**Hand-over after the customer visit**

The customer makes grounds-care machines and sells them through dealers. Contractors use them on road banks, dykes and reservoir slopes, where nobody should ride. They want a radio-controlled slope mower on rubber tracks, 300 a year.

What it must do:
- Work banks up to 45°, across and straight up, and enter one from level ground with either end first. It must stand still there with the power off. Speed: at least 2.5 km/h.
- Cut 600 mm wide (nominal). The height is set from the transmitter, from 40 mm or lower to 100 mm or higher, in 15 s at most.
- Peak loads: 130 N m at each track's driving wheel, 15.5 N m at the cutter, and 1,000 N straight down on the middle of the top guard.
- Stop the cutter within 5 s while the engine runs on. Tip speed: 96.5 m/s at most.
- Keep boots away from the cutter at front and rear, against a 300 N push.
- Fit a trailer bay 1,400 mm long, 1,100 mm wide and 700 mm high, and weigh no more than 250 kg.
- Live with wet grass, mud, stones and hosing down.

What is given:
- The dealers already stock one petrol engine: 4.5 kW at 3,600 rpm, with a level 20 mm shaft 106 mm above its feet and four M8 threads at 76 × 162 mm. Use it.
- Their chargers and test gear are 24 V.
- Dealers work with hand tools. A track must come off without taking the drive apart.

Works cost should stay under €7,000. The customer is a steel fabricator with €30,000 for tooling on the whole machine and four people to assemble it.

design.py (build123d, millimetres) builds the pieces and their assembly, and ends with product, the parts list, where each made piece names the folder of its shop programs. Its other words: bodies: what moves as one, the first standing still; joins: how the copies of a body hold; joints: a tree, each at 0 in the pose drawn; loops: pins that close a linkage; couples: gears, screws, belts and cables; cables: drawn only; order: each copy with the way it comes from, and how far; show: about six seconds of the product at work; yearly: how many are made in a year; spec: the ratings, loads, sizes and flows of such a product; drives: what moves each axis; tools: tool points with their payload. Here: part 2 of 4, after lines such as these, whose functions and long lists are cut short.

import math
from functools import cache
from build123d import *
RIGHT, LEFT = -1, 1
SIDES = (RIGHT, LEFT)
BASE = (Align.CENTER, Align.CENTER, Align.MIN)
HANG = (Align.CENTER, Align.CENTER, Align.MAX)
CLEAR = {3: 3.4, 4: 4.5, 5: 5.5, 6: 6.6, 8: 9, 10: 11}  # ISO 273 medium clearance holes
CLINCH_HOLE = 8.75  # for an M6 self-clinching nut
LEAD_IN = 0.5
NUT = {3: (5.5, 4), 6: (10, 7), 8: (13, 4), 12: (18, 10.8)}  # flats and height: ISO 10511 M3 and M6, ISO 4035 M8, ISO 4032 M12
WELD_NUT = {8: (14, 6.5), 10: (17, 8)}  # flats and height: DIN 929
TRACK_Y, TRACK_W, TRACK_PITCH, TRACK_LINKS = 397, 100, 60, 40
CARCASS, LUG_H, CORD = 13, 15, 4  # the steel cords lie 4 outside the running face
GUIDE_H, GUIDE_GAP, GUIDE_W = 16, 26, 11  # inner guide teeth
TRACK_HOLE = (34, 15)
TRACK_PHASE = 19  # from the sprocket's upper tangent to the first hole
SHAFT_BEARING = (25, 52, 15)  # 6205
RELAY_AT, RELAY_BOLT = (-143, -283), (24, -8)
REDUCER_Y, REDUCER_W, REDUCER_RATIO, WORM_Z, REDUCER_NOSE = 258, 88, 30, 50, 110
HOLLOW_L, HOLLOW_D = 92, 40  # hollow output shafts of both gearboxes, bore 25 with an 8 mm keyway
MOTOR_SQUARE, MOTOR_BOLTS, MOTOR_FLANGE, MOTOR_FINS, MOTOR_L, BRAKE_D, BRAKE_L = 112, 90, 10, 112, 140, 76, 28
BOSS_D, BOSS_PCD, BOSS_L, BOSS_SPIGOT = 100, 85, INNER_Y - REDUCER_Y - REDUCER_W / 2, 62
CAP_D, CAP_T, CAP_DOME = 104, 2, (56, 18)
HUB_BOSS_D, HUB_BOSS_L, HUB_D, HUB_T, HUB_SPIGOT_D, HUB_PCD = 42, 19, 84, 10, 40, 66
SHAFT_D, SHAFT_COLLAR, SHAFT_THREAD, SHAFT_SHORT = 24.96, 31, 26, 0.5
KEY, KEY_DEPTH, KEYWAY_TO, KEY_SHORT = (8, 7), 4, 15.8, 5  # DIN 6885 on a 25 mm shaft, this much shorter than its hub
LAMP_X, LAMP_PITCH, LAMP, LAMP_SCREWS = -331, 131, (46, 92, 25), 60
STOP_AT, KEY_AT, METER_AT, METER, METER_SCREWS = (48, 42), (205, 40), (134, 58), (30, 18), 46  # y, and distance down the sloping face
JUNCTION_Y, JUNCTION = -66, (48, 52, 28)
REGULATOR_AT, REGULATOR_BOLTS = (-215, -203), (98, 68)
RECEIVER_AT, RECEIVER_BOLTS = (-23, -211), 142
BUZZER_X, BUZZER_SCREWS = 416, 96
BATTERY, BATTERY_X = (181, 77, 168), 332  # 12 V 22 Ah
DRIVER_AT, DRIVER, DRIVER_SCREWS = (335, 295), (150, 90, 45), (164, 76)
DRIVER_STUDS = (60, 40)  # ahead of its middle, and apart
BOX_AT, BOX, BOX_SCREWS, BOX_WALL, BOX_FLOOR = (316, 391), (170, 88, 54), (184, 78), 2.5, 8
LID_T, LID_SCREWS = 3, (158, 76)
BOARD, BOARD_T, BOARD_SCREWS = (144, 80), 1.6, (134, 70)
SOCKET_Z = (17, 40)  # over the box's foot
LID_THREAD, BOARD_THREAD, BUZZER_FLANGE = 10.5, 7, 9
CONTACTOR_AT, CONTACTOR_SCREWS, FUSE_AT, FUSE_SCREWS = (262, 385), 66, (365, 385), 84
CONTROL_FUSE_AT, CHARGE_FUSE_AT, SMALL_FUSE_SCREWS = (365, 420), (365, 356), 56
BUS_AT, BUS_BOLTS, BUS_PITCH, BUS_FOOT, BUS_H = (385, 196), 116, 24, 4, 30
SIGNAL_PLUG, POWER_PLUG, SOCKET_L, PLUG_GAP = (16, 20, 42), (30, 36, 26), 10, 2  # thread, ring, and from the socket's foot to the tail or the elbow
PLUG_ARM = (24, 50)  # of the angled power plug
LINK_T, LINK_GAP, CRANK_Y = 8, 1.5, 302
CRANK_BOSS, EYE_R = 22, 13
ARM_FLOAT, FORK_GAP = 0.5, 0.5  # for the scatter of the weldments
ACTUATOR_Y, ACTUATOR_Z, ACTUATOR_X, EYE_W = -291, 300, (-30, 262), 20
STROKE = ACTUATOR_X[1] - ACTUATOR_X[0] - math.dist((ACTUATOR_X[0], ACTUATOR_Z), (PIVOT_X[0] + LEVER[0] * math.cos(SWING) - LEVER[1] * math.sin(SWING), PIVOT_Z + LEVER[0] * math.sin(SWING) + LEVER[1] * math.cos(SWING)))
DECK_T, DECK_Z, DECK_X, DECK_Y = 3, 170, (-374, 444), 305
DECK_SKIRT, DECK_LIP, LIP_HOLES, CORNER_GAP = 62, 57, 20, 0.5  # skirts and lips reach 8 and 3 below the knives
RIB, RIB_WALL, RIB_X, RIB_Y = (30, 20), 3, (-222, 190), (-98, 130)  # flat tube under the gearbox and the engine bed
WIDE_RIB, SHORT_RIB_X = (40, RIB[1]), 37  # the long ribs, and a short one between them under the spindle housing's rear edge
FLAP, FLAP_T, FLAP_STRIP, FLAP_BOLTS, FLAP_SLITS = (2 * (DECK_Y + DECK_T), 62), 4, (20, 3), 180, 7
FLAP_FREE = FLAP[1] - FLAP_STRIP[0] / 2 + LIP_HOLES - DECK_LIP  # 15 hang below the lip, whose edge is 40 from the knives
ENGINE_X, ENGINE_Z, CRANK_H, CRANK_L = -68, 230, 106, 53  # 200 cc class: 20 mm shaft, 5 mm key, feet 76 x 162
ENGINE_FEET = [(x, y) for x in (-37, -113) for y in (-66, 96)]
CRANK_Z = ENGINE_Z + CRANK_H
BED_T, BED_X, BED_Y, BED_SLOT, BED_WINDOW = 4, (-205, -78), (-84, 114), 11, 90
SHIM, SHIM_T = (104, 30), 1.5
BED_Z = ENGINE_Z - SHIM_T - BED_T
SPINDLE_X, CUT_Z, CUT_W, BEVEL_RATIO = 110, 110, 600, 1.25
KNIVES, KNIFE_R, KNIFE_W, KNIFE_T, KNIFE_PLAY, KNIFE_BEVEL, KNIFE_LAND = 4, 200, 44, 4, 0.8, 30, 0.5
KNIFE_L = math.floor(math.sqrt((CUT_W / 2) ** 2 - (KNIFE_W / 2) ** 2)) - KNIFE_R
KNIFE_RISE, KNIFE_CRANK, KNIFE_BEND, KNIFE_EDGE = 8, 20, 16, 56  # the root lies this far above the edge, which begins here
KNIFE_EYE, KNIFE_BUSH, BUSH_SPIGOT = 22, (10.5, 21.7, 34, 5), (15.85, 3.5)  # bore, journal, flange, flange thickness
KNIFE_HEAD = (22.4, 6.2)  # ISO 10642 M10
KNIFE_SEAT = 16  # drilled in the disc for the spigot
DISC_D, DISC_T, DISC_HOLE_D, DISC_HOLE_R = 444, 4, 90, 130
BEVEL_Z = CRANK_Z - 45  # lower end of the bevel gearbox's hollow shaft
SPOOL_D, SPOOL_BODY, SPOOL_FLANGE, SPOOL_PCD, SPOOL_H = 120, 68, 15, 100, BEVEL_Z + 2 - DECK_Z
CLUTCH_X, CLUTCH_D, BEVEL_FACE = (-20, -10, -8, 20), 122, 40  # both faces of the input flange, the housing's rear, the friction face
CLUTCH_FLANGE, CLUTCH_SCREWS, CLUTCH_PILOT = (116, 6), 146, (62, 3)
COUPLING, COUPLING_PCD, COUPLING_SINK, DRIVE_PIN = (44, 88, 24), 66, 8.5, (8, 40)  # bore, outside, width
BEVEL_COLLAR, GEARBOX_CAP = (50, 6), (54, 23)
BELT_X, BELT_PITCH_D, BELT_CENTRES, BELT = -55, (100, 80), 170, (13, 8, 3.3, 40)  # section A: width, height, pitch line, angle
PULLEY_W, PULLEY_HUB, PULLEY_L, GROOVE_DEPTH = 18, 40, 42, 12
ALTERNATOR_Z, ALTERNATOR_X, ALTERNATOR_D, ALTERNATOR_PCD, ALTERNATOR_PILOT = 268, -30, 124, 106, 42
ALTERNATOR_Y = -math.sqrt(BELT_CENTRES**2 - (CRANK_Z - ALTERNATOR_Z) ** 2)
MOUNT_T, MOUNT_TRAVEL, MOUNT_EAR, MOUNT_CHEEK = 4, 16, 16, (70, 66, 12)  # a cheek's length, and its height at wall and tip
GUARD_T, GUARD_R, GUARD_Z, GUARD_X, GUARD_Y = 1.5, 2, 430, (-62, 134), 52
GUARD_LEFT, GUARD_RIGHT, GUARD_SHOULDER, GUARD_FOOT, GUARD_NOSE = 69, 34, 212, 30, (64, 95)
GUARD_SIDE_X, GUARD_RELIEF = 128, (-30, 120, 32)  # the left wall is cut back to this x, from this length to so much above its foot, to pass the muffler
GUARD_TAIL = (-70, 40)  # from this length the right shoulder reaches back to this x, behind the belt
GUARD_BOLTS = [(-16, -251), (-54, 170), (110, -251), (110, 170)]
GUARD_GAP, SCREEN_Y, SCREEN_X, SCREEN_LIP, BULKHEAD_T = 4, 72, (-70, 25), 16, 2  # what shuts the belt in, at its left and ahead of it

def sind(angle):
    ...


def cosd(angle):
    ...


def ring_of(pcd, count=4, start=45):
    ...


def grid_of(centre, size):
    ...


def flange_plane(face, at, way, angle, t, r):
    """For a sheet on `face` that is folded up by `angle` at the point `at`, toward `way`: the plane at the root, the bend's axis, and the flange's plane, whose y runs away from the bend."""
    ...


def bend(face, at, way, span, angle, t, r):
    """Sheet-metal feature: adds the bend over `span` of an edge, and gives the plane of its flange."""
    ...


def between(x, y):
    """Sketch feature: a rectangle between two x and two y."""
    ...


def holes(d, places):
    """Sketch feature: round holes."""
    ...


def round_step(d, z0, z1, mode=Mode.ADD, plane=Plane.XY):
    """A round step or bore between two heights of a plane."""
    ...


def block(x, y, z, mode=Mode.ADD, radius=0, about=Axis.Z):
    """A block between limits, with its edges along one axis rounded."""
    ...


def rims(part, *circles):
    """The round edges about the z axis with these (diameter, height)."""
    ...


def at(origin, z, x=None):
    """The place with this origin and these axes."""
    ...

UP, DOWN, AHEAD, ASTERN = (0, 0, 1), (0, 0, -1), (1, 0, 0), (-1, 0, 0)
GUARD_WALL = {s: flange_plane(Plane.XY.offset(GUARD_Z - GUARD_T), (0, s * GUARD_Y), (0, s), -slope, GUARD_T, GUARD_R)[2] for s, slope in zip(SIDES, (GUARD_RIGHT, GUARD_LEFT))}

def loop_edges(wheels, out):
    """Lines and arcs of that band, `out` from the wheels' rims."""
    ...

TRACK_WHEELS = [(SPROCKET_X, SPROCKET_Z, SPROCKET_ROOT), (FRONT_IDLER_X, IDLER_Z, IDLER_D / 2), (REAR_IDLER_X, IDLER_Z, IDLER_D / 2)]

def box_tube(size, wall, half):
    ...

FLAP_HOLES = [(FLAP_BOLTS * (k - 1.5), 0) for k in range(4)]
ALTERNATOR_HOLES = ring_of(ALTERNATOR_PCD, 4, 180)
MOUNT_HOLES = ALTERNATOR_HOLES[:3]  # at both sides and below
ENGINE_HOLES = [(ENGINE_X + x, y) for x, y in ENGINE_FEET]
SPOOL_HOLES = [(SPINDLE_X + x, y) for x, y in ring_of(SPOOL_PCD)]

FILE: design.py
def make_deck():
    """Steel stands all round the knives: the skirts reach past the ends of the lips, and the four corners are welded shut."""
    side, ends = DECK_Y + DECK_T - CORNER_GAP, (DECK_X[0] - 2 * DECK_T, DECK_X[1] + 2 * DECK_T)
    with BuildPart() as deck:
        with BuildSketch():
            between(DECK_X, (-DECK_Y, DECK_Y))
            holes(BOSS_SPIGOT + 0.4, [(SPINDLE_X, 0)])
            holes(CLEAR[8], SPOOL_HOLES)
            holes(CLINCH_HOLE, GUARD_BOLTS)
            holes(24, ENGINE_HOLES)  # a socket reaches the engine's bolts here
        extrude(amount=DECK_T)
        for s in SIDES:
            span = sorted((s * (DECK_X[0] + DECK_T), s * (DECK_X[1] - DECK_T)))
            with BuildSketch(bend(Plane.XY, (0, s * DECK_Y), (0, s), span, -90, DECK_T, DECK_T)):
                between(span, (0, DECK_SKIRT))
                between(sorted(s * x for x in ends), (DECK_T, DECK_SKIRT))
            extrude(amount=DECK_T)
            span = (DECK_T - DECK_Y, DECK_Y - DECK_T)
            with BuildSketch(bend(Plane.XY, (DECK_X[s > 0], 0), (s, 0), span, -90, DECK_T, DECK_T)):
                between(span, (0, DECK_LIP))
                between((-side, side), (DECK_T, DECK_LIP))
                holes(CLEAR[6], [(x, LIP_HOLES) for x, _ in FLAP_HOLES])
            extrude(amount=DECK_T)
    return deck.part


def make_cross_rib():
    return box_tube(RIB, RIB_WALL, DECK_Y - 1)


def make_long_rib():
    return box_tube(WIDE_RIB, RIB_WALL, (RIB_X[1] - RIB_X[0] - RIB[0]) / 2)


def make_short_rib():
    return box_tube(WIDE_RIB, RIB_WALL, (RIB_Y[1] - RIB_Y[0] - WIDE_RIB[0]) / 2)


def make_engine_shim():
    """Slides in under two feet, and brings the crankshaft to within the coupling's 1.5 mm of the clutch."""
    with BuildPart() as shim:
        with BuildSketch():
            RectangleRounded(*SHIM, 3)
            with Locations((0, SHIM[1] / 2)):
                with GridLocations(ENGINE_FEET[0][0] - ENGINE_FEET[2][0], 0, 2, 1):
                    SlotCenterToCenter(SHIM[1], CLEAR[8], rotation=90, mode=Mode.SUBTRACT)
        extrude(amount=SHIM_T)
    return shim.part


def make_engine_bed():
    """A front wall, welded to the deck and to both legs, keeps the legs from swaying."""
    front, height = BED_X[1] - 2 * BED_T, BED_Z - DECK_Z - BED_T
    with BuildPart() as bed:
        with BuildSketch():
            between((BED_X[0], front), BED_Y)
            with Locations(*ENGINE_HOLES):
                SlotCenterToCenter(2, BED_SLOT, mode=Mode.SUBTRACT)  # the coupling's pins find the engine's place
            holes(BED_WINDOW, [[sum(values) / len(values) for values in zip(*ENGINE_HOLES)]])  # lightens it between the feet
        extrude(amount=BED_T)
        for s in SIDES:
            span = sorted((s * BED_X[0], s * (front - BED_T)))
            with BuildSketch(bend(Plane.XY, (0, BED_Y[s > 0]), (0, s), span, -90, BED_T, BED_T)):
                between(span, (0, height))
                between(sorted(s * x for x in BED_X), (BED_T, height))
            extrude(amount=BED_T)
        span, reach = (BED_T - BED_Y[1], -BED_T - BED_Y[0]), 2 * BED_T - CORNER_GAP
        with BuildSketch(bend(Plane.XY, (front, 0), (1, 0), span, -90, BED_T, BED_T)):
            between(span, (0, height))
            between((span[0] - reach, span[1] + reach), (BED_T, height))
        extrude(amount=BED_T)
    return bed.part


def make_alternator_mount():
    """A wall with two cheeks, welded to the deck along all three; its slots set the tension of the belt; drawn in y and z."""
    (reach, root, tip), half, height = MOUNT_CHEEK, ALTERNATOR_D / 2, ALTERNATOR_Z - DECK_Z
    ear, notch = half + 2 * MOUNT_T, ALTERNATOR_PILOT + 2
    edge = [(half, 0), (half, root + MOUNT_T), (ear, height - MOUNT_EAR), (ear, height + MOUNT_EAR)]
    with BuildPart() as mount:
        with BuildSketch() as wall:
            Polygon(*edge, *[(-y, z) for y, z in edge[::-1]], align=None)
            fillet(wall.vertices().group_by(Axis.Y)[-1], 10)
            with Locations((0, height + notch / 2)):
                RectangleRounded(notch + MOUNT_TRAVEL, 2 * notch, notch / 2, mode=Mode.SUBTRACT)  # the alternator drops in from above
            with Locations(*[(y, height + z) for y, z in MOUNT_HOLES]):
                SlotCenterToCenter(MOUNT_TRAVEL, CLEAR[8], mode=Mode.SUBTRACT)
        extrude(amount=MOUNT_T)
        for s in SIDES:
            with BuildSketch(bend(Plane.XY, (s * half, 0), (s, 0), sorted((0, -s * root)), 90, MOUNT_T, MOUNT_T)):
                Polygon(*[(0, 0), (0, reach), (-s * tip, reach), (-s * root, 0)][::s], align=None)
            extrude(amount=MOUNT_T)
    return mount.part


def make_drive_guard():
    """Covers belt, alternator, clutch and bevel gearbox."""
    floor = DECK_Z - GUARD_Z + GUARD_T
    with BuildPart() as guard:
        with BuildSketch():
            between(GUARD_X, (-GUARD_Y, GUARD_Y))
        extrude(amount=GUARD_T)
        with BuildSketch(bend(Plane.XY, (GUARD_X[1], 0), (1, 0), (3 - GUARD_Y, GUARD_Y - 3), -GUARD_NOSE[0], GUARD_T, GUARD_R)):
            between((3 - GUARD_Y, GUARD_Y - 3), (0, GUARD_NOSE[1]))
        extrude(amount=GUARD_T)
        for s in SIDES:
            span, slope = sorted((s * GUARD_X[0], s * GUARD_SIDE_X)), GUARD_LEFT if s == LEFT else GUARD_RIGHT
            wall = bend(Plane.XY, (0, s * GUARD_Y), (0, s), span, -slope, GUARD_T, GUARD_R)
            if s == RIGHT:
                with BuildSketch(wall):
                    between(span, (0, GUARD_SHOULDER))
                    span = (-GUARD_SIDE_X, -GUARD_TAIL[0])
                    between(span, (GUARD_TAIL[1], GUARD_SHOULDER))
                extrude(amount=GUARD_T)
                wall, slope = bend(wall, (0, GUARD_SHOULDER), (0, 1), span, slope - 90, GUARD_T, GUARD_R), 90
            length = (wall.origin.Z - floor - (GUARD_R + GUARD_T) * (1 - cosd(slope))) / sind(slope)
            with BuildSketch(wall):
                if s == LEFT:
                    between(span, (0, GUARD_RELIEF[1]))
                    between((GUARD_RELIEF[0], GUARD_SIDE_X), (0, length))
                    span = (GUARD_TAIL[0], GUARD_SIDE_X)
                between(span, (length - GUARD_RELIEF[2] if s == LEFT else 0, length))
            extrude(amount=GUARD_T)
            foot = bend(wall, (0, length), (0, 1), span, slope, GUARD_T, GUARD_R)
            with BuildSketch(foot) as outline:
                between(span, (0, GUARD_FOOT))
                fillet(outline.vertices().group_by(Axis.Y)[-1], 5)
                holes(CLEAR[6] + 0.9, [(s * x, abs(y - foot.origin.Y)) for x, y in GUARD_BOLTS if y * s > 0])
            extrude(amount=GUARD_T)
    return guard.part


def make_guard_end():
    """Closes the guard behind the belt, beside the engine; drawn in y and z."""
    shoulder = GUARD_WALL[RIGHT]
    wall = flange_plane(shoulder, (0, GUARD_SHOULDER), (0, 1), GUARD_RIGHT - 90, GUARD_T, GUARD_R)[2]
    edge = [(p.Y, p.Z) for p in (plane.from_local_coords((0, y, GUARD_T)) for plane, y in ((shoulder, GUARD_TAIL[1]), (shoulder, GUARD_SHOULDER), (wall, 0)))]
    with BuildPart() as end:
        with BuildSketch():
            Polygon(*edge, (edge[-1][0], DECK_Z + GUARD_GAP), (edge[0][0], DECK_Z + GUARD_GAP), align=None)
        extrude(amount=GUARD_T)
    return end.part


def under_guard(side, y):
    """The height of the guard's sloping inside at this y."""
    wall = GUARD_WALL[side]
    return wall.origin.Z + (y - wall.origin.Y) * wall.y_dir.Z / wall.y_dir.Y


def make_guard_screen():
    """Hangs in the guard left of the pulley, spot welded to the left wall; drawn in x and z."""
    lean, outside, low = 90 - GUARD_LEFT, GUARD_R + GUARD_T, DECK_Z + GUARD_GAP
    top = under_guard(LEFT, SCREEN_Y - GUARD_R + outside * cosd(lean)) - outside * sind(lean)
    lap, lip = (GUARD_X[0], SCREEN_X[1] - GUARD_R), (GUARD_GAP - under_guard(LEFT, SCREEN_Y + outside + SCREEN_LIP), -low)
    with BuildPart() as screen:
        with BuildSketch():
            between(SCREEN_X, (low, top))
        extrude(amount=GUARD_T)
        with BuildSketch(bend(Plane.XY, (0, top), (0, 1), lap, lean, GUARD_T, GUARD_R)):
            between(lap, (0, SCREEN_LIP))
        extrude(amount=GUARD_T)
        with BuildSketch(bend(Plane.XY, (SCREEN_X[1], 0), (1, 0), lip, -90, GUARD_T, GUARD_R)):
            between(lip, (0, SCREEN_LIP))
        extrude(amount=GUARD_T)
    return screen.part


def make_guard_bulkhead():
    """Held by the clutch's screws; shuts the guard ahead of belt and coupling, and steps over the alternator; drawn in y and z."""
    low, roof, neck = DECK_Z + GUARD_GAP, GUARD_Z - GUARD_T - GUARD_GAP, GUARD_Y - GUARD_GAP
    edge, over, tip = ALTERNATOR_Y + ALTERNATOR_D / 2 + 12, ALTERNATOR_Z + ALTERNATOR_D / 2 + GUARD_GAP, ALTERNATOR_Y - 10
    with BuildPart() as bulkhead:
        with BuildSketch():
            Polygon((edge, low), (SCREEN_Y, low), (SCREEN_Y, under_guard(LEFT, SCREEN_Y + GUARD_GAP)), (neck, roof), (-neck, roof), (tip, under_guard(RIGHT, tip) - 5), (tip, over),
                    (edge - 40, over), (edge, over - 40), align=None)
            holes(CLUTCH_D + 1, [(0, CRANK_Z)])
            holes(CLEAR[6], [(y, CRANK_Z + z) for y, z in ring_of(CLUTCH_SCREWS)])
        extrude(amount=BULKHEAD_T)
    return bulkhead.part


def make_flap():
    top = FLAP_STRIP[0] / 2
    with BuildPart() as flap:
        with BuildSketch():
            between((-FLAP[0] / 2, FLAP[0] / 2), (-top, FLAP[1] - top))
            with Locations((0, FLAP[1] - top)):
                with GridLocations(FLAP[0] / (FLAP_SLITS + 1), 0, FLAP_SLITS, 1):
                    SlotOverall(2 * FLAP_FREE, FLAP_T, rotation=90, mode=Mode.SUBTRACT)
            holes(CLEAR[6], FLAP_HOLES)
        extrude(amount=FLAP_T)
    return flap.part


def make_flap_strip():
    with BuildPart() as strip:
        with BuildSketch():
            RectangleRounded(FLAP[0], FLAP_STRIP[0], 3)
            holes(CLEAR[6], FLAP_HOLES)
        extrude(amount=FLAP_STRIP[1])
    return strip.part


def make_cutter_disc():
    """Balanced on its hub to G16 by dressing the rim, and fitted with knives matched to 1 g; the dressing isn't drawn"""
    with BuildPart() as disc:
        with BuildSketch():
            Circle(DISC_D / 2)
            holes(HUB_SPIGOT_D + 0.2, [(0, 0)])
            holes(CLEAR[8], ring_of(HUB_PCD))
            holes(DISC_HOLE_D, ring_of(2 * DISC_HOLE_R, KNIVES))
        extrude(amount=DISC_T)
        with Locations(Plane.XY.rotated((180, 0, 0))):
            with PolarLocations(KNIFE_R, KNIVES):
                CounterSinkHole(KNIFE_SEAT / 2, KNIFE_SEAT / 2 + LEAD_IN, counter_sink_angle=90)
    return disc.part


def make_knife():
    """Swings back when it strikes a stone; both long edges cut. It is cranked, so that its pivot runs above the cut."""
    span, rise, turn = (-KNIFE_W / 2, KNIFE_W / 2), KNIFE_T - KNIFE_LAND, 2 * KNIFE_BEND + KNIFE_T
    ramp = (KNIFE_RISE - turn * (1 - cosd(KNIFE_CRANK))) / sind(KNIFE_CRANK)
    heel = KNIFE_EDGE - 2
    root = heel - turn * sind(KNIFE_CRANK) - ramp * cosd(KNIFE_CRANK)
    with BuildPart() as knife:
        with BuildSketch():
            between((heel, KNIFE_L), span)
        extrude(amount=KNIFE_T)
        slope = bend(Plane.XY, (heel, 0), (-1, 0), span, KNIFE_CRANK, KNIFE_T, KNIFE_BEND)
        with BuildSketch(slope):
            between(span, (0, ramp))
        extrude(amount=KNIFE_T)
        with BuildSketch(bend(slope, (0, ramp), (0, 1), span, -KNIFE_CRANK, KNIFE_T, KNIFE_BEND)):
            between(span, (0, root))
            with Locations((0, root)):
                Circle(KNIFE_W / 2)
            holes(KNIFE_EYE, [(0, root)])  # reamed
        extrude(amount=KNIFE_T)
        with BuildSketch(Plane.YZ.offset(KNIFE_EDGE)):
            Polygon((KNIFE_W / 2, KNIFE_LAND), (KNIFE_W / 2, KNIFE_T), (KNIFE_W / 2 - rise * cosd(KNIFE_BEVEL) / sind(KNIFE_BEVEL), KNIFE_T), align=None)
            mirror(about=Plane.YZ)
        extrude(amount=KNIFE_L, mode=Mode.SUBTRACT)
        chamfer(rims(knife, (KNIFE_EYE, KNIFE_RISE)), LEAD_IN)  # clears the bush's fillet
    return knife.part


def make_knife_bush():
    """Case hardened. Its spigot takes the knife's pull into the disc, and the screw's head is sunk in its flange."""
    (bore, journal, flange, thickness), seat = KNIFE_BUSH, KNIFE_T + KNIFE_PLAY
    with BuildPart() as bush:
        round_step(flange, -thickness, 0)
        round_step(journal, 0, seat)
        round_step(BUSH_SPIGOT[0], seat, seat + BUSH_SPIGOT[1])
        round_step(bore, -thickness, seat + BUSH_SPIGOT[1], Mode.SUBTRACT)
        chamfer(rims(bush, (flange, -thickness)), 1.5)
        fillet(rims(bush, (journal, 0), (BUSH_SPIGOT[0], seat)), 0.5)
        chamfer(rims(bush, (journal, seat), (BUSH_SPIGOT[0], seat + BUSH_SPIGOT[1])), 0.3)
        with Locations((0, 0, -thickness)):
            Cone(KNIFE_HEAD[0] / 2, 5, KNIFE_HEAD[1], align=BASE, mode=Mode.SUBTRACT)
    return bush.part


def vee_groove(pitch_d):
    """Section A groove about the middle plane, as (radius, height)."""
    rim, foot = pitch_d / 2 + BELT[2], BELT[0] / 2 - GROOVE_DEPTH * math.tan(math.radians(BELT[3] / 2))
    return [(rim, -BELT[0] / 2), (rim, BELT[0] / 2), (rim - GROOVE_DEPTH, foot), (rim - GROOVE_DEPTH, -foot)]


PULLEY_D, PULLEY_SCREW_Z = BELT_PITCH_D[0] + 2 * BELT[2], PULLEY_L - PULLEY_W / 2 - 6
PULLEY_KEYWAY, PULLEY_SLOT = 12.8, 5.06  # DIN 6885, 5 D10
DRIVE_PIN_HOLE = DRIVE_PIN[0] - 0.02  # undersize dowel reamer


def make_engine_pulley():
    """Drives the alternator's belt, and by three pins the rubber coupling."""
    end = PULLEY_L - PULLEY_W / 2
    with BuildPart() as pulley:
        Cylinder(PULLEY_D / 2, PULLEY_W)
        round_step(PULLEY_HUB, 0, end)
        round_step(20, -PULLEY_W / 2, end, Mode.SUBTRACT)
        chamfer(rims(pulley, (20, -PULLEY_W / 2), (PULLEY_HUB, end)), LEAD_IN)
        with BuildSketch(Plane.XZ):
            Polygon(*vee_groove(BELT_PITCH_D[0]), align=None)
        revolve(axis=Axis.Z, mode=Mode.SUBTRACT)
        block((0, PULLEY_KEYWAY), (-PULLEY_SLOT / 2, PULLEY_SLOT / 2), (-PULLEY_W, end), Mode.SUBTRACT)
        round_step(6, PULLEY_KEYWAY, PULLEY_HUB, Mode.SUBTRACT, Plane((0, 0, PULLEY_SCREW_Z), z_dir=AHEAD))  # M6 set screw on the key
        with PolarLocations(COUPLING_PCD / 2, 3, 60):
            Cylinder(DRIVE_PIN_HOLE / 2, PULLEY_W, mode=Mode.SUBTRACT)
    return pulley.part


def make_control_board():
    with BuildPart() as board:
        with BuildSketch():
            Rectangle(*BOARD)
            holes(3.2, grid_of((0, 0), BOARD_SCREWS))
        extrude(amount=BOARD_T)
    return board.part


# ---- Bought units ----

def make_track():
    """Endless, in the x-z plane as its x-y: staggered tread lugs, a row of holes for the sprocket, and two rows of guide teeth."""
    cord = loop_edges(TRACK_WHEELS, CORD)
    lengths = [e.length for e in cord]

    def station(link):
        s, k = (TRACK_PHASE + link * sum(lengths) / TRACK_LINKS) % sum(lengths), 0
        while s > lengths[k]:
            s, k = s - lengths[k], k + 1
        return Plane(cord[k].position_at(s / lengths[k]), x_dir=cord[k].tangent_at(s / lengths[k]), z_dir=UP).location * Pos(0, -CORD)

    with BuildPart(mode=Mode.PRIVATE) as lug:
        for height, grow in ((CARCASS - 4, 0), (CARCASS + LUG_H + 1, -3.5)):
            with BuildSketch(Plane.XZ.offset(-height)):
                Polygon((-20 - grow, 8.5), (18 + grow, 8.5), (22 + grow, 26), (18 + grow, TRACK_W / 2), (-19 - grow, TRACK_W / 2), (-16 - grow, 26), align=None)
        loft(ruled=True)
    with BuildPart(mode=Mode.PRIVATE) as guide:
        with BuildSketch(Plane.XY.offset(GUIDE_GAP / 2)):
            Polygon((-12, 2), (-5, -GUIDE_H), (5, -GUIDE_H), (12, 2), align=None)
        extrude(amount=GUIDE_W)
    hole = Solid.make_box(TRACK_HOLE[0], CARCASS + 10, TRACK_HOLE[1], Plane((-TRACK_HOLE[0] / 2, -5, -TRACK_HOLE[1] / 2)))
    links, flip = range(TRACK_LINKS), Rot(0, 180, 0)
    with BuildPart() as track:
        extrude(Face(Wire(loop_edges(TRACK_WHEELS, CARCASS)), [Wire(loop_edges(TRACK_WHEELS, 0))]), TRACK_W / 2, both=True)
        add([station(k) * hole for k in links], mode=Mode.SUBTRACT)
        add([station(k + 0.5) * lug.solid() for k in links] + [station(k) * flip * lug.solid() for k in links])
        add([station(k + 0.5) * turn * guide.solid() for k in links for turn in (Location(), flip)])
        extrude(Face(Wire(loop_edges(TRACK_WHEELS, CARCASS + LUG_H))), TRACK_W, both=True, mode=Mode.INTERSECT)
    return track.part


ALONG_X, ALONG_Y = Plane.YZ, Plane((0, 0, 0), x_dir=AHEAD, z_dir=(0, 1, 0))
WORM_AXIS = Plane((0, 0, WORM_Z), x_dir=(0, 1, 0), z_dir=AHEAD)
MOTOR_HOLES, MOTOR_GLANDS = grid_of((0, 0), (MOTOR_BOLTS, MOTOR_BOLTS)), (44, 22, 8)


def make_reducer_case():
    """Die-cast case about the output axis (y), with the worm above it."""
    half = REDUCER_W / 2
    with BuildPart() as case:
        block((-60, 60), (2 - half, half - 2), (-60, 84), radius=8, about=Axis.Y)
        for s in SIDES:
            block((-50, 50), sorted((s * 34, s * half)), (56, 76), Mode.SUBTRACT, 4, Axis.Y)  # pockets under the mounting rails
        block((-60, 60), (-26, 26), (81, 84), Mode.SUBTRACT)
        block((-22, 22), (-17, 17), (81, 82))  # rating plate
        for x, y in grid_of((0, 0), (80, 70)):
            round_step(8.5, 75, 84, Mode.SUBTRACT, Plane((x, y, 0)))
        round_step(BOSS_D, -half, half, plane=ALONG_Y)
        round_step(62, 55, REDUCER_NOSE - 10, plane=WORM_AXIS)
        round_step(50, -64, -55, plane=WORM_AXIS)
        with BuildSketch(WORM_AXIS.offset(60)):
            RectangleRounded(68, 64, 12)
        with BuildSketch(WORM_AXIS.offset(REDUCER_NOSE - 10)):
            RectangleRounded(84, 84, 30)
        loft()
        with BuildSketch(WORM_AXIS.offset(REDUCER_NOSE)):
            RectangleRounded(MOTOR_SQUARE + 4, MOTOR_SQUARE + 4, 14)
            holes(6, MOTOR_HOLES)
        extrude(amount=-10)
        round_step(HOLLOW_D + 0.1, -half, half, Mode.SUBTRACT, ALONG_Y)
        round_step(76, -18, 18, Mode.SUBTRACT, ALONG_Y)  # oil bath
        round_step(28.1, -52, REDUCER_NOSE, Mode.SUBTRACT, WORM_AXIS)
        round_step(40.1, 44.95, 56.05, Mode.SUBTRACT, WORM_AXIS)
        round_step(80, REDUCER_NOSE - 3, REDUCER_NOSE, Mode.SUBTRACT, WORM_AXIS)  # the motor's pilot
        for x, z in ring_of(BOSS_PCD):
            for s in SIDES:
                round_step(8, half - 18, half, Mode.SUBTRACT, Plane((x, 0, z), z_dir=(0, s, 0)))
    return case.part


def make_reducer_cap():
    """Covers the free end of the hollow shaft."""
    dome, height = CAP_DOME
    with BuildPart() as cap:
        round_step(CAP_D, 0, CAP_T)
        round_step(dome, 0, height)
        fillet(rims(cap, (dome, height)), 4)
        round_step(dome - 2 * CAP_T, 0, height - CAP_T, Mode.SUBTRACT)
        with PolarLocations(BOSS_PCD / 2, 2, 45):
            Cylinder(CLEAR[8] / 2, CAP_T, align=BASE, mode=Mode.SUBTRACT)
    return cap.part


def make_reducer_worm():
    with BuildPart() as worm:
        round_step(28, -50, REDUCER_NOSE - 6)
        round_step(40, 45, 56)  # thrust bearing
        round_step(14, REDUCER_NOSE - 36, REDUCER_NOSE, Mode.SUBTRACT)
        block((0, 9.3), (-2.5, 2.5), (REDUCER_NOSE - 36, REDUCER_NOSE), Mode.SUBTRACT)
    return worm.part


def hollow_shaft():
    with BuildPart() as shaft:
        round_step(HOLLOW_D, 0, HOLLOW_L - 2)
        round_step(SHAFT_COLLAR + 2, 0, HOLLOW_L)  # bears on the inner ring of the first bearing
    return shaft.part


def keyed_bore():
    round_step(SHAFT_BEARING[0], 0, HOLLOW_L, Mode.SUBTRACT)
    block((0, KEYWAY_TO), (-KEY[0] / 2, KEY[0] / 2), (0, HOLLOW_L), Mode.SUBTRACT)


def make_reducer_wheel():
    with BuildPart() as worm_wheel:
        add(hollow_shaft())
        round_step(2 * WORM_Z - 29, HOLLOW_L / 2 - 12, HOLLOW_L / 2 + 12)
        keyed_bore()
    return worm_wheel.part


def make_motor_stator():
    with BuildPart() as stator:
        with BuildSketch():
            RectangleRounded(MOTOR_SQUARE, MOTOR_SQUARE, 12)
            holes(CLEAR[6], MOTOR_HOLES)
        extrude(amount=MOTOR_FLANGE)
        round_step(79.9, -2.5, 0)
        with BuildSketch(Plane.XY.offset(MOTOR_FLANGE)) as section:
            Rectangle(MOTOR_SQUARE - 4, MOTOR_SQUARE - 4)
            chamfer(section.vertices(), 30)
        extrude(amount=MOTOR_L - MOTOR_FLANGE)
        with BuildSketch(Plane.XY.offset(MOTOR_FLANGE + 6)):
            with PolarLocations(MOTOR_SQUARE / 2 - 2, 4):
                with GridLocations(0, 9, 1, 6):
                    Rectangle(12, 5)  # between the fins
        extrude(amount=MOTOR_FINS - MOTOR_FLANGE - 6, mode=Mode.SUBTRACT)
        with Locations(*[(MOTOR_GLANDS[0], s * MOTOR_GLANDS[1], MOTOR_L) for s in SIDES]):
            Cylinder(10, MOTOR_GLANDS[2], align=BASE)  # glands for power, and for Hall sensors and brake
        round_step(61, 12, MOTOR_L - 22, Mode.SUBTRACT)
        round_step(15.1, -3, MOTOR_L, Mode.SUBTRACT)
    return stator.part


def make_motor_rotor():
    with BuildPart() as rotor:
        round_step(14, -33, 0)
        block((0, 9), (-2.5, 2.5), (-31, -9))  # its key
        round_step(15, -3, MOTOR_L + 14)
        round_step(60, 20, MOTOR_L - 30)  # magnets
        round_step(56, MOTOR_L + 4, MOTOR_L + 9)  # brake disc
    return rotor.part


def make_motor_brake():
    with BuildPart() as brake:
        round_step(BRAKE_D, 0, BRAKE_L)
        fillet(rims(brake, (BRAKE_D, BRAKE_L)), 4)
        round_step(58, 3.8, 9.2, Mode.SUBTRACT)
        round_step(16, 0, 16, Mode.SUBTRACT)
    return brake.part


def make_actuator_case():
    """About the rod's pin, lying along x: ribbed outer tube, motor and gear case above it, position sensor at its side, and a fork."""
    pin = ACTUATOR_X[1] - ACTUATOR_X[0]
    with BuildPart() as case:
        with BuildSketch(Plane.YZ.offset(157)):
            with Locations((0, 15)):
                RectangleRounded(38, 66, 7)
        extrude(amount=93)
        with BuildSketch(Plane.YZ.offset(250)):
            with Locations((0, 15)):
                RectangleRounded(39, 67, 7)
        with BuildSketch(Plane.YZ.offset(281)):
            with Locations((0, 14)):
                RectangleRounded(30, 58, 7)
        loft()
        with BuildSketch(Plane.YZ.offset(107)):
            Circle(14)
            with PolarLocations(14, 10):
                Rectangle(4, 3)
        extrude(amount=50)
        round_step(33, 103, 108, plane=ALONG_X)  # wiper
        round_step(35, 148, 157, plane=ALONG_X)
        block((163, 220), (18, 27), (8, 40), radius=3, about=Axis.X)
        block((276, pin), (-EYE_W / 2, EYE_W / 2), (-10, 10))
        round_step(22, -EYE_W / 2, EYE_W / 2, plane=ALONG_Y.shift_origin((pin, 0, 0)))
        block((pin - 26, pin + 12), (-LINK_T / 2 - FORK_GAP, LINK_T / 2 + FORK_GAP), (-20, 15), Mode.SUBTRACT)
        round_step(10, -EYE_W, EYE_W, Mode.SUBTRACT, ALONG_Y.shift_origin((pin, 0, 0)))
        round_step(EYE_W + 0.1, 100, 255, Mode.SUBTRACT, ALONG_X)
    return case.part


def make_actuator_rod():
    with BuildPart() as rod:
        round_step(EYE_W, 12, 255 - STROKE - 2, plane=ALONG_X)
        block((0, 17), (-EYE_W / 2, EYE_W / 2), (-10, 10), radius=3, about=Axis.X)
        round_step(EYE_W, -EYE_W / 2, EYE_W / 2, plane=ALONG_Y)
        block((-12, EYE_R + 1), (-LINK_T / 2 - FORK_GAP, LINK_T / 2 + FORK_GAP), (-12, 12), Mode.SUBTRACT)
        round_step(10, -EYE_W, EYE_W, Mode.SUBTRACT, ALONG_Y)
    return rod.part


CRANK_AXIS = Plane((0, 0, CRANK_H), x_dir=(0, 1, 0), z_dir=AHEAD)
CYLINDER = Plane((-65, 0, CRANK_H), x_dir=AHEAD, z_dir=(0, cosd(25), sind(25)))
TANK_AT, TANK, TANK_Z, TOP_Z = (-111, -6), (212, 200), (215, 262, 308), 225
FILLER, FILLER_L = Plane((-22, -64, 140), x_dir=AHEAD, z_dir=(0, -sind(35), cosd(35))), 38


def make_engine():
    """Crankcase on its feet at z = 0 with the output face at x = 0; the cylinder leans to the left."""
    with BuildPart() as engine:
        block((-127, -7), (-75, 75), (14, 184), radius=18, about=Axis.X)
        block((-127, -23), (-81, 111), (0, 22), radius=8)
        with Locations(CYLINDER.location):
            Cylinder(45, 145, align=BASE)
            with Locations(*[(0, 0, 92 + 7 * k) for k in range(8)]):
                Box(106, 104, 2.5)  # fins
            with Locations((0, 0, 157)):
                Box(100, 92, 28)  # head
            with Locations((0, 0, 183)):
                Box(86, 66, 25)  # valve cover
        round_step(30, 185, TOP_Z, plane=Plane((-40, 150, 0)))  # exhaust pipe
        block((-140, -110), (160, 190), (165, TOP_Z), radius=6)  # carburettor with throttle and choke solenoids
        for x, y in grid_of((-70, 0), (76, 90)):
            block((x - 10, x + 10), (y - 12, y + 12), (180, TANK_Z[0]))  # tank brackets
        round_step(124, -8, 0, plane=CRANK_AXIS)
        block((-12, 0), (-70, 62), (150, 204), radius=12, about=Axis.X)  # rim of the side cover
        round_step(60, -125, -35, plane=Plane((0, -100, 90), z_dir=AHEAD))  # starter motor
        with BuildSketch(Plane.YZ):
            with Locations(*[(y, 196) for y in (-50, -4, 42)]):
                Circle(10)
        extrude(amount=-12)
        with BuildSketch(Plane.YZ):
            with Locations(*[(y, 196) for y in (-50, -4, 42)]):
                RegularPolygon(6, 6, major_radius=False)  # the cover's bolts, on their bosses
        extrude(amount=4)
        round_step(24, 0, FILLER_L, plane=FILLER)  # oil filler
        round_step(20.1, -130, 0, Mode.SUBTRACT, CRANK_AXIS)
        round_step(110, -90.1, -39.9, Mode.SUBTRACT, CRANK_AXIS)  # crank chamber
        for x, y in ENGINE_FEET:
            round_step(8, 0, 18, Mode.SUBTRACT, Plane((x, y, 0)))
    return engine.part


def make_oil_cap():
    with BuildPart() as cap:
        round_step(26, 0, 5)
        with BuildSketch(Plane.XY.offset(5)):
            SlotOverall(24, 6, rotation=50)  # grip
        extrude(amount=12)
    return cap.part


def make_fuel_lever():
    """Stands out behind the tank."""
    with BuildPart() as lever:
        block((-246, -205), (92, 100), (200, 203))
        block((-253, -241), (89, 103), (198, 207), radius=3)
    return lever.part


def make_crankshaft():
    with BuildPart() as shaft:
        round_step(20, -160, CRANK_L)
        round_step(90, -90, -76)  # webs
        round_step(90, -54, -40)
        round_step(150, -152, -136)  # flywheel
        round_step(28, 0.5, BELT_X - PULLEY_W / 2 - ENGINE_X)
        chamfer(rims(shaft, (20, CRANK_L)), 1)
        block((7.5, 12), (-2.5, 2.5), (6, CRANK_L), Mode.SUBTRACT)
    return shaft.part


def make_fan_cover():
    with BuildPart() as cover:
        for grow, deep, mode in ((0, 78, Mode.ADD), (-2, 76, Mode.SUBTRACT)):
            with BuildSketch(CRANK_AXIS.offset(-127)):
                Circle(98 + grow)
                Rectangle(140 + grow, 110 + 2 * grow, rotation=25, align=(Align.MIN, Align.CENTER))
            extrude(amount=-deep, mode=mode)
        round_step(160, -245, -205, plane=CRANK_AXIS)  # recoil starter
        fillet(cover.faces().sort_by(Axis.X)[0].edges(), 10)
        with BuildSketch(CRANK_AXIS.offset(-245)):
            with PolarLocations(48, 14):
                SlotOverall(34, 8)
        extrude(amount=6, mode=Mode.SUBTRACT)
        block((-235, -217), (-20, 40), (182, 200), radius=6, about=Axis.Y)  # pull handle
        block((-140, -120), (-30, 30), (184, 204))  # lug on the crankcase
    return cover.part


def make_fuel_tank():
    """Two pressings with a seam, a raised seat round the filler, and a ribbed cap."""
    low, seam, top = TANK_Z
    with BuildPart() as tank:
        for z, inset, radius in ((low, 16, 22), (seam, 5, 28), (top, 10, 26)):
            with BuildSketch(Plane.XY.offset(z)):
                with Locations(TANK_AT):
                    RectangleRounded(TANK[0] - 2 * inset, TANK[1] - 2 * inset, radius)
        loft(ruled=True)
        fillet(tank.faces().sort_by(Axis.Z)[-1].edges(), 14)
        with BuildSketch(Plane.XY.offset(seam - 2)):
            with Locations(TANK_AT):
                RectangleRounded(*TANK, 32)
        extrude(amount=4)
        with BuildPart() as seat:
            with BuildSketch(Plane.XY.offset(top - 14)):
                with Locations(TANK_AT):
                    Circle(64)
                    RectangleRounded(2 * 94, 128, 8)
                    with Locations((60, 0)):
                        Rectangle(120, 140, mode=Mode.SUBTRACT)
                    Circle(64)
            extrude(amount=21)
            fillet(seat.faces().sort_by(Axis.Z)[-1].edges(), 6.5)
        with BuildPart() as cap:
            with BuildSketch(Plane.XY.offset(top + 12)):
                with Locations(TANK_AT):
                    Circle(39)
                    with PolarLocations(43, 12, 15):
                        Circle(6, mode=Mode.SUBTRACT)
            extrude(amount=14)
            with Locations((*TANK_AT, top + 26)):
                Cone(36, 29, 9, align=BASE)
                Cylinder(26, 20, align=HANG)
                with PolarLocations(31, 4):
                    Box(14, 10, 9, align=BASE)
        block((TANK_AT[0] - 84, TANK_AT[0] + 84), (TANK_AT[1] - 78, TANK_AT[1] + 78), (low + 4, top - 6), Mode.SUBTRACT, 20)  # fuel space
    return tank.part


def make_air_cleaner():
    with BuildPart() as cleaner:
        block((-216, -118), (98, 244), (TOP_Z, 276), radius=14)
        block((-218, -116), (96, 246), (272, 278), radius=16)  # rim of the lid
        with BuildPart() as lid:
            for z, x, length, width in ((278, -167, 96, 144), (306, -172, 80, 136), (318, -182, 56, 132)):
                with BuildSketch(Plane.XY.offset(z)):
                    with Locations((x, 171)):
                        RectangleRounded(length, width, 14)
            loft(ruled=True)
        block((-201, -163), (134, 212), (316, 322), radius=5)
        for y in (119, 226):
            round_step(24, 316, 324, plane=Plane((-181, y, 0)))  # wing knobs
            block((-197, -165), (y - 3, y + 3), (318, 332), radius=2.5, about=Axis.Y)
    return cleaner.part


def make_muffler():
    """Silencer inside a slotted heat shield."""
    x, y, top = -37, 176, 310
    with BuildPart() as muffler:
        block((x - 64, x + 64), (y - 72, y + 72), (TOP_Z, top), radius=16)
        fillet(muffler.faces().sort_by(Axis.Z)[-1].edges(), 9)
        block((x - 60, x + 60), (y - 68, y + 68), (top - 16, top - 2), Mode.SUBTRACT, 14)
        block((x - 19, x + 19), (y - 64, y + 64), (top - 1, top + 1.5), radius=4)
        with BuildSketch(Plane.XY.offset(top - 3)):
            for s in SIDES:
                with Locations(*[(x + s * 39, y - 50 + 11.5 * k) for k in range(10)]):
                    SlotOverall(30, 4.5, rotation=-s * 28)
            with Locations((x - 12, y - 28), (x, y - 26), (x + 12, y - 28)):
                SlotOverall(62, 4, rotation=90)
        extrude(amount=6, mode=Mode.SUBTRACT)
        for dx, dy, way in ((0, -72, (0, -1, 0)), (64, 6, AHEAD), (-64, 6, ASTERN)):
            with BuildSketch(Plane((x + dx, y + dy, top - 22), z_dir=way)):
                RegularPolygon(6, 6)  # the shield's screws
            extrude(amount=5)
        round_step(22, 68, 80, plane=ALONG_Y.shift_origin((x, 0, TOP_Z + 30)).offset(y))  # tail pipe, away from tank and cables
        round_step(18, 48, 80, Mode.SUBTRACT, ALONG_Y.shift_origin((x, 0, TOP_Z + 30)).offset(y))
    return muffler.part


def make_coupling():
    """Rubber ring with six bonded bushes: three are screwed to the clutch, and three slide on the pulley's pins."""
    bore, outside, width = COUPLING
    with BuildPart() as coupling:
        round_step(outside, -width, 0)
        round_step(bore, -width, 0, Mode.SUBTRACT)
        with BuildSketch():
            with PolarLocations(COUPLING_PCD / 2, 3):
                Circle(CLEAR[8] / 2)
            with PolarLocations(COUPLING_PCD / 2, 3, 60):
                Circle(DRIVE_PIN[0] / 2 + 0.05)
        extrude(amount=-width, mode=Mode.SUBTRACT)
        with BuildSketch(Plane.XY.offset(-width)):
            with PolarLocations(COUPLING_PCD / 2, 3):
                Circle(7)
        extrude(amount=COUPLING_SINK, mode=Mode.SUBTRACT)
    return coupling.part


def make_clutch_rotor():
    """The input: it turns with the engine, on a bearing of its own in the housing."""
    with BuildPart() as rotor:
        round_step(COUPLING[1], *CLUTCH_X[:2])
        round_step(45, CLUTCH_X[1], CLUTCH_X[3])
        round_step(CLUTCH_D - 14, CLUTCH_X[3] - 9.7, CLUTCH_X[3])
        round_step(26, CLUTCH_X[0], CLUTCH_X[1] - 2, Mode.SUBTRACT)  # clears the end of the crankshaft
        round_step(33, 1, CLUTCH_X[3], Mode.SUBTRACT)
        with Locations((0, 0, CLUTCH_X[0])):
            with PolarLocations(COUPLING_PCD / 2, 3):
                Cylinder(4, CLUTCH_X[1] - CLUTCH_X[0], align=BASE, mode=Mode.SUBTRACT)
    return rotor.part


def make_clutch_armature():
    """The output, keyed on the pinion and located by its own bearing; without current its springs put it on the brake face."""
    with BuildPart() as armature:
        round_step(32, 4, BEVEL_FACE - 2)
        round_step(CLUTCH_D - 14, CLUTCH_X[3], CLUTCH_X[3] + 6)
        round_step(20, 0, BEVEL_FACE, Mode.SUBTRACT)
        block((0, PULLEY_KEYWAY), (-3, 3), (0, BEVEL_FACE), Mode.SUBTRACT)
    return armature.part

def make_clutch_field():
    """Closed housing, with the coil ahead of the rotor and the brake face behind the armature; its maker sets the air gap. A pilot centres it on the gearbox."""
    with BuildPart() as field:
        round_step(CLUTCH_D, CLUTCH_X[2], BEVEL_FACE)
        round_step(CLUTCH_PILOT[0] - 0.05, BEVEL_FACE, BEVEL_FACE + CLUTCH_PILOT[1])
        chamfer(rims(field, (CLUTCH_D, CLUTCH_X[2]), (CLUTCH_PILOT[0] - 0.05, BEVEL_FACE + CLUTCH_PILOT[1])), LEAD_IN)
        with BuildSketch(Plane.XY.offset(BEVEL_FACE)):
            RectangleRounded(CLUTCH_FLANGE[0], CLUTCH_FLANGE[0], 6)
            holes(CLEAR[6], ring_of(CLUTCH_SCREWS))
        extrude(amount=-CLUTCH_FLANGE[1])
        round_step(CLUTCH_D - 10, CLUTCH_X[3] - 10, CLUTCH_X[3] + 6.4, Mode.SUBTRACT)
        round_step(45.1, CLUTCH_X[2], CLUTCH_X[3], Mode.SUBTRACT)
        round_step(32.1, CLUTCH_X[3], BEVEL_FACE + CLUTCH_PILOT[1], Mode.SUBTRACT)
    return field.part


BEVEL_NOSE = BEVEL_FACE - SPINDLE_X


def make_bevel_case():
    """About the crossing of its shafts."""
    foot = BEVEL_Z + 2 - CRANK_Z
    with BuildPart() as case:
        round_step(78, foot, foot + HOLLOW_L - 4)
        fillet(rims(case, (78, foot + HOLLOW_L - 4)), 8)
        round_step(BEVEL_COLLAR[0], foot, foot + HOLLOW_L - 4 + BEVEL_COLLAR[1])
        with BuildSketch(Plane.XY.offset(foot)):
            Circle(SPOOL_D / 2)
            holes(CLEAR[8], ring_of(SPOOL_PCD))
        extrude(amount=10)
        round_step(48, BEVEL_NOSE, -20, plane=ALONG_X)
        with BuildSketch(ALONG_X.offset(BEVEL_NOSE)):
            RectangleRounded(CLUTCH_FLANGE[0], CLUTCH_FLANGE[0], 6)
            holes(6, ring_of(CLUTCH_SCREWS))
        extrude(amount=8)
        round_step(CLUTCH_PILOT[0], BEVEL_NOSE, BEVEL_NOSE + CLUTCH_PILOT[1] + 0.5, Mode.SUBTRACT, ALONG_X)
        round_step(HOLLOW_D + 0.1, foot, HOLLOW_L, Mode.SUBTRACT)
        round_step(70, -32, 30, Mode.SUBTRACT)  # oil bath
        round_step(40, BEVEL_NOSE + 28, 0, Mode.SUBTRACT, ALONG_X)
        round_step(20.1, BEVEL_NOSE, 0, Mode.SUBTRACT, ALONG_X)
        round_step(36.1, BEVEL_NOSE + 9.95, BEVEL_NOSE + 20.05, Mode.SUBTRACT, ALONG_X)
    return case.part


def make_gearbox_cap():
    """Pushed on over the spindle's upper bolt."""
    with BuildPart() as cap:
        round_step(GEARBOX_CAP[0], 0, GEARBOX_CAP[1])
        fillet(rims(cap, GEARBOX_CAP), 3)
        round_step(BEVEL_COLLAR[0], 0, GEARBOX_CAP[1] - 2, Mode.SUBTRACT)
    return cap.part


def make_bevel_pinion():
    """Along x from the crossing, drawn to its pitch cone."""
    with BuildPart() as pinion:
        round_step(20, BEVEL_NOSE - 38, -27)
        round_step(36, BEVEL_NOSE + 10, BEVEL_NOSE + 20)  # thrust bearing
        block((0, 12.5), (-3, 3), (BEVEL_NOSE - 36, BEVEL_NOSE - 6))  # its key
        with Locations((0, 0, -27)):
            Cone(27 / BEVEL_RATIO - 0.5, 22 / BEVEL_RATIO - 0.5, 5, align=BASE)
    return pinion.part


def make_bevel_wheel():
    crossing = HOLLOW_L - CRANK_Z + BEVEL_Z
    with BuildPart() as crown:
        add(hollow_shaft())
        with Locations((0, 0, crossing + 17.5)):
            Cone(17.5 * BEVEL_RATIO - 0.5, 22 * BEVEL_RATIO - 0.5, 4.5, align=BASE)
        round_step(54, crossing + 22, crossing + 30)
        keyed_bore()
    return crown.part


def make_alternator_stator():
    with BuildPart() as stator:
        round_step(ALTERNATOR_D, 0, 100)
        fillet(rims(stator, (ALTERNATOR_D, 100)), 10)
        round_step(ALTERNATOR_PILOT, -MOUNT_T, 0)
        with BuildSketch(Plane.XY.offset(24)):
            with PolarLocations(ALTERNATOR_D / 2, 20):
                Rectangle(10, 8)
        extrude(amount=60, mode=Mode.SUBTRACT)
        round_step(71, 20, 84, Mode.SUBTRACT)
        round_step(17.1, -MOUNT_T, 92, Mode.SUBTRACT)
        with Locations(*ALTERNATOR_HOLES):
            Cylinder(4, 16, align=BASE, mode=Mode.SUBTRACT)
    return stator.part


def make_alternator_rotor():
    """With its pulley."""
    middle = BELT_X - ALTERNATOR_X
    with BuildPart() as rotor:
        round_step(17, middle - 12, 90)
        round_step(70, 24, 80)
        round_step(BELT_PITCH_D[1] + 2 * BELT[2], middle - PULLEY_W / 2, middle + PULLEY_W / 2)
        with BuildSketch(Plane.XZ):
            Polygon(*[(r, middle + z) for r, z in vee_groove(BELT_PITCH_D[1])], align=None)
        revolve(axis=Axis.Z, mode=Mode.SUBTRACT)
    return rotor.part


def make_belt():
    width, height, above, angle = BELT
    edges = loop_edges([(0, CRANK_Z, BELT_PITCH_D[0] / 2), (ALTERNATOR_Y, ALTERNATOR_Z, BELT_PITCH_D[1] / 2)], 0)
    way, low = edges[0].tangent_at(0), width / 2 - height * math.tan(math.radians(angle / 2))
    with BuildPart() as belt:
        with BuildSketch(Plane(edges[0].position_at(0), x_dir=(-way.Y, way.X, 0), z_dir=way)):
            Polygon((above, -width / 2), (above, width / 2), (above - height, low), (above - height, -low), align=None)
        sweep(path=Wire(edges))
    return belt.part


def make_battery():
    length, width, height = BATTERY
    with BuildPart() as battery:
        block((-length / 2, length / 2), (-width / 2, width / 2), (0, height), radius=4)
        chamfer(battery.faces().sort_by(Axis.Z)[-1].edges(), 2)
        with Locations(*[(s * 72, 18, height) for s in SIDES]):
            Cylinder(8, 6, align=BASE)  # M5 terminals
    return battery.part


# Sockets, each at its foot with its axis outward
DRIVER_SOCKETS = {"motor": at((-DRIVER[0] / 2, 16, 25), ASTERN), "sensors": at((-DRIVER[0] / 2, -21, 25), ASTERN), "command": at((DRIVER[0] / 2, 0, 25), AHEAD)}
BOX_SOCKETS = [at((s * BOX[0] / 2, 13 * (k - 2), SOCKET_Z[k % 2]), (s, 0, 0)) for s in (-1, 1) for k in range(5)]
REGULATOR_SOCKETS = [at((60, s * 22, -20), AHEAD, DOWN) for s in SIDES]
RECEIVER_SOCKET = at((-40, 0, -32), DOWN)


def socket(place, plug):
    """A threaded socket for this plug, with a key in its bore."""
    plane, bore = Plane(place), plug[0] - 4
    round_step(plug[0], -1, SOCKET_L, plane=plane)
    round_step(bore, PLUG_GAP, SOCKET_L, Mode.SUBTRACT, plane)
    round_step(2, PLUG_GAP, SOCKET_L - 1, plane=Plane(place * Pos(bore / 2, 0)))


def plug_ring(plug):
    """The knurled ring that holds a plug on its socket."""
    round_step(plug[1], PLUG_GAP, SOCKET_L + 3)
    round_step(plug[0], PLUG_GAP, SOCKET_L, Mode.SUBTRACT)


def make_signal_plug():
    with BuildPart() as plug:
        plug_ring(SIGNAL_PLUG)
        round_step(SIGNAL_PLUG[0], SOCKET_L, SIGNAL_PLUG[2])
        chamfer(rims(plug, SIGNAL_PLUG[::2]), 2)
    return plug.part


def make_power_plug():
    """Angled: its cable leaves along x."""
    thread_d, _, elbow = POWER_PLUG
    with BuildPart() as plug:
        plug_ring(POWER_PLUG)
        round_step(thread_d, SOCKET_L, elbow + PLUG_ARM[0] / 2 + 1)
        round_step(PLUG_ARM[0], 0, PLUG_ARM[1], plane=ALONG_X.shift_origin((0, 0, elbow)))
    return plug.part


def make_motor_driver():
    length, width, height = DRIVER
    with BuildPart() as driver:
        with BuildSketch():
            RectangleRounded(DRIVER_SCREWS[0] + 12, DRIVER_SCREWS[1] + 12, 4)
            holes(CLEAR[4], grid_of((0, 0), DRIVER_SCREWS))
        extrude(amount=3)
        Box(length, width, height, align=BASE)
        with Locations((-12, 0, height)):
            with GridLocations(0, 9, 1, 9):
                Box(length - 40, 5, 20, mode=Mode.SUBTRACT)  # between the fins
        with Locations(*[(DRIVER_STUDS[0], s * DRIVER_STUDS[1] / 2, height) for s in SIDES]):
            Cylinder(6, 8, align=BASE)  # supply studs
        for name, place in DRIVER_SOCKETS.items():
            socket(place, POWER_PLUG if name == "motor" else SIGNAL_PLUG)
    return driver.part


def make_control_box():
    """Short looms lead from its sockets to the board's plugs, which have 44 mm over the board to stand and bend in."""
    length, width, height = BOX
    with BuildPart() as box:
        with BuildSketch():
            RectangleRounded(BOX_SCREWS[0] + 12, BOX_SCREWS[1] + 14, 4)
            holes(CLEAR[4], grid_of((0, 0), BOX_SCREWS))
        extrude(amount=3)
        block((-length / 2, length / 2), (-width / 2, width / 2), (0, height), radius=5)
        block((BOX_WALL - length / 2, length / 2 - BOX_WALL), (BOX_WALL - width / 2, width / 2 - BOX_WALL), (3, height), Mode.SUBTRACT, 3)
        for size, top, screw, depth in ((LID_SCREWS, height, 4, LID_THREAD), (BOARD_SCREWS, BOX_FLOOR, 3, BOARD_THREAD)):
            with GridLocations(*size, 2, 2):
                Cylinder(screw + 0.5, top, align=BASE)
                with Locations((0, 0, top)):
                    Cylinder(screw / 2, depth, align=HANG, mode=Mode.SUBTRACT)
        for place in BOX_SOCKETS:
            socket(place, SIGNAL_PLUG)
    return box.part


def make_control_box_lid():
    with BuildPart() as lid:
        with BuildSketch():
            RectangleRounded(BOX[0], BOX[1], 5)
            holes(CLEAR[4], grid_of((0, 0), LID_SCREWS))
        extrude(amount=LID_T)
    return lid.part


def flanged_unit(size, screws, studs):
    """A case on a flange with two M4 holes, with two terminal studs on top."""
    with BuildPart() as unit:
        with BuildSketch():
            SlotCenterToCenter(screws, 14)
            holes(CLEAR[4], [(s * screws / 2, 0) for s in SIDES])
        extrude(amount=3)
        block((-size[0] / 2, size[0] / 2), (-size[1] / 2, size[1] / 2), (0, size[2]), radius=6)
        with Locations(*[(s * studs / 2, 0, size[2]) for s in SIDES]):
            Cylinder(6, 8, align=BASE)
    return unit.part


def make_contactor():
    return flanged_unit((52, 50, 48), CONTACTOR_SCREWS, 28)


def make_main_fuse():
    return flanged_unit((70, 28, 24), FUSE_SCREWS, 46)


def make_small_fuse():
    return flanged_unit((42, 20, 20), SMALL_FUSE_SCREWS, 24)


def make_bus_bar():
    """Four studs on one bar, on an insulating foot."""
    with BuildPart() as bar:
        with BuildSketch():
            SlotCenterToCenter(BUS_BOLTS, 22)
            holes(CLEAR[6], [(s * BUS_BOLTS / 2, 0) for s in SIDES])
        extrude(amount=BUS_FOOT)
        block((-46, 46), (-11, 11), (0, BUS_H - 12), radius=3)
        with GridLocations(BUS_PITCH, 0, 4, 1):
            Cylinder(7, BUS_H, align=BASE)
    return bar.part


def make_starter_relay():
    with BuildPart() as relay:
        with BuildSketch():
            SlotCenterPoint((RELAY_BOLT[0] / 2, RELAY_BOLT[1] / 2), RELAY_BOLT, 16)
            holes(CLEAR[6], [RELAY_BOLT])
        extrude(amount=2)
        block((-13, 11), (-14, 36), (0, 26), radius=5)
        round_step(10, 26, 32, plane=Plane((0, 24, 0)))
    return relay.part


def make_terminal_boot():
    with BuildPart() as boot:
        round_step(22, 0, 14)
        fillet(rims(boot, (22, 14)), 6)
        round_step(12, 0, 22, plane=Plane((0, 0, 7), z_dir=(-cosd(45), sind(45), 0)))
    return boot.part


def make_regulator():
    """Hangs from its mounting face at z = 0."""
    with BuildPart() as regulator:
        block((-60, 60), (-43, 43), (-46, 0), radius=6)
        with Locations((0, 0, -46)):
            with GridLocations(0, 10, 1, 7):
                Box(120, 6, 28, mode=Mode.SUBTRACT)
        with GridLocations(*REGULATOR_BOLTS, 2, 2):
            Cylinder(4, 17, align=HANG, mode=Mode.SUBTRACT)
        for place in REGULATOR_SOCKETS:
            socket(place, POWER_PLUG)
    return regulator.part


def make_receiver():
    """Hangs from its mounting face at z = 0, with a stub aerial."""
    with BuildPart() as receiver:
        block((-82, 82), (-30, 30), (-32, 0), radius=10)
        round_step(9, -80, -32, plane=Plane((40, 0, 0)))
        with GridLocations(RECEIVER_BOLTS, 0, 2, 1):
            Cylinder(4, 17, align=HANG, mode=Mode.SUBTRACT)
        socket(RECEIVER_SOCKET, SIGNAL_PLUG)
    return receiver.part


def make_junction_box():
    """Potted splices of the panel harness; hangs from its adhesive base at z = 0."""
    with BuildPart() as junction:
        Box(*JUNCTION, align=HANG)
        fillet(junction.edges().filter_by(Axis.Z), 3)
    return junction.part


def make_buzzer():
    with BuildPart() as buzzer:
        with BuildSketch():
            SlotCenterToCenter(BUZZER_SCREWS, 14, rotation=90)
            holes(4, [(0, s * BUZZER_SCREWS / 2) for s in SIDES])
        extrude(amount=-BUZZER_FLANGE)
        Cylinder(22, 24, align=HANG)
    return buzzer.part


def make_lamp_base():
    with BuildPart() as base:
        block((-LAMP[0] / 2, LAMP[0] / 2), (-LAMP[1] / 2, LAMP[1] / 2), (0, 12), radius=5)
        with GridLocations(0, LAMP_SCREWS, 1, 2):
            Cylinder(2, 9, align=BASE, mode=Mode.SUBTRACT)
    return base.part


def make_lamp_lens():
    with BuildPart() as lens:
        block((1 - LAMP[0] / 2, LAMP[0] / 2 - 1), (1 - LAMP[1] / 2, LAMP[1] / 2 - 1), (12, LAMP[2] - 1), radius=5)
        chamfer(lens.faces().sort_by(Axis.Z)[-1].edges(), 2.5)
        with BuildSketch(Plane.XY.offset(LAMP[2] - 1)):
            with GridLocations(9, 9, 4, 9):
                Rectangle(8.6, 8.6)  # facets
        extrude(amount=0.7, taper=78)
    return lens.part


def make_stop_body():
    """Collar on the panel's face at z = 0, with two normally closed contact blocks behind."""
    with BuildPart() as body:
        round_step(29.5, 0, 11)
        fillet(rims(body, (29.5, 11)), 1.2)
        round_step(22, -13, 0)
        block((-7.5, 7.5), (-7.5, 7.5), (-47, -13))
        round_step(18.3, 5, 11, Mode.SUBTRACT)
    return body.part


def make_stop_head():
    with BuildPart() as head:
        round_step(40, 20, 37)
        fillet(rims(head, (40, 37)), 5)
        with PolarLocations(22, 8):
            Cylinder(3.5, 80, mode=Mode.SUBTRACT)  # grip for the twist release
        round_step(18.2, 10, 20)
    return head.part


def make_panel_nut():
    with BuildPart() as nut:
        with BuildSketch():
            RegularPolygon(13.5, 8, major_radius=False)
            Circle(11, mode=Mode.SUBTRACT)
        extrude(amount=6)
    return nut.part


def make_key_switch():
    with BuildPart() as switch:
        round_step(34, 0, 22)
        fillet(rims(switch, (34, 22)), 3)
        round_step(22, -13, 0)
        block((-7.5, 7.5), (-7.5, 7.5), (-40, -13))
    return switch.part


def make_switch_key():
    with BuildPart() as key:
        with BuildSketch(Plane.XZ):
            with Locations((0, 35)):
                RectangleRounded(22, 18, 6)
            between((-4, 4), (22, 28))
            holes(5, [(0, 39)])
        extrude(amount=1.2, both=True)
    return key.part


def make_hour_meter():
    with BuildPart() as meter:
        with BuildSketch():
            RectangleRounded(METER_SCREWS + 10, METER[1] + 8, 6)
            holes(CLEAR[3], [(s * METER_SCREWS / 2, 0) for s in SIDES])
        extrude(amount=3)
        block((-METER[0] / 2, METER[0] / 2), (-METER[1] / 2, METER[1] / 2), (-24, 6), radius=1.5)
        block((-12, 12), (-5, 5), (5, 6), Mode.SUBTRACT)  # window
    return meter.part


# ---- Standard parts ----

FLANGE_HEAD = {6: (10, 6.6, 14.2, 1.1), 8: (13, 8.1, 18, 1.2), 10: (15, 9.2, 22.3, 1.5)}  # DIN 6921: flats, height, flange, its edge
HEAD = {"ISO4762": {6: (10, 6, 5), 8: (13, 8, 6), 10: (16, 10, 8)}, "ISO7380": {3: (5.7, 1.65, 2), 4: (7.6, 2.2, 2.5), 5: (9.5, 2.75, 3), 10: (17.5, 5.5, 6)}}  # diameter, height, socket


def flanged_hexagon(d, height):
    flats, _, flange, edge = FLANGE_HEAD[d]
    with BuildPart() as head:
        with BuildSketch():
            RegularPolygon(flats / 2, 6, major_radius=False)
        extrude(amount=height)
        round_step(flange, 0, edge)
        with Locations((0, 0, edge)):
            Cone(flange / 2, flats / 2 - 0.1, 0.22 * (flange - flats), align=BASE)
    return head.part


@cache
def make_flange_bolt(d, length):
    with BuildPart() as bolt:
        add(flanged_hexagon(d, FLANGE_HEAD[d][1]))
        round_step(d, -length, 0)
        chamfer(rims(bolt, (d, -length)), 0.6)
    return bolt.part


@cache
def make_flange_nut(d):
    with BuildPart() as nut:
        add(flanged_hexagon(d, d))
        round_step(d, 0, d, Mode.SUBTRACT)
    return nut.part


@cache
def make_nut(d, weld=False):
    flats, height = (WELD_NUT if weld else NUT)[d]
    with BuildPart() as nut:
        with BuildSketch():
            RegularPolygon(flats / 2, 6, major_radius=False)
            Circle(d / 2, mode=Mode.SUBTRACT)
        extrude(amount=height)
    return nut.part
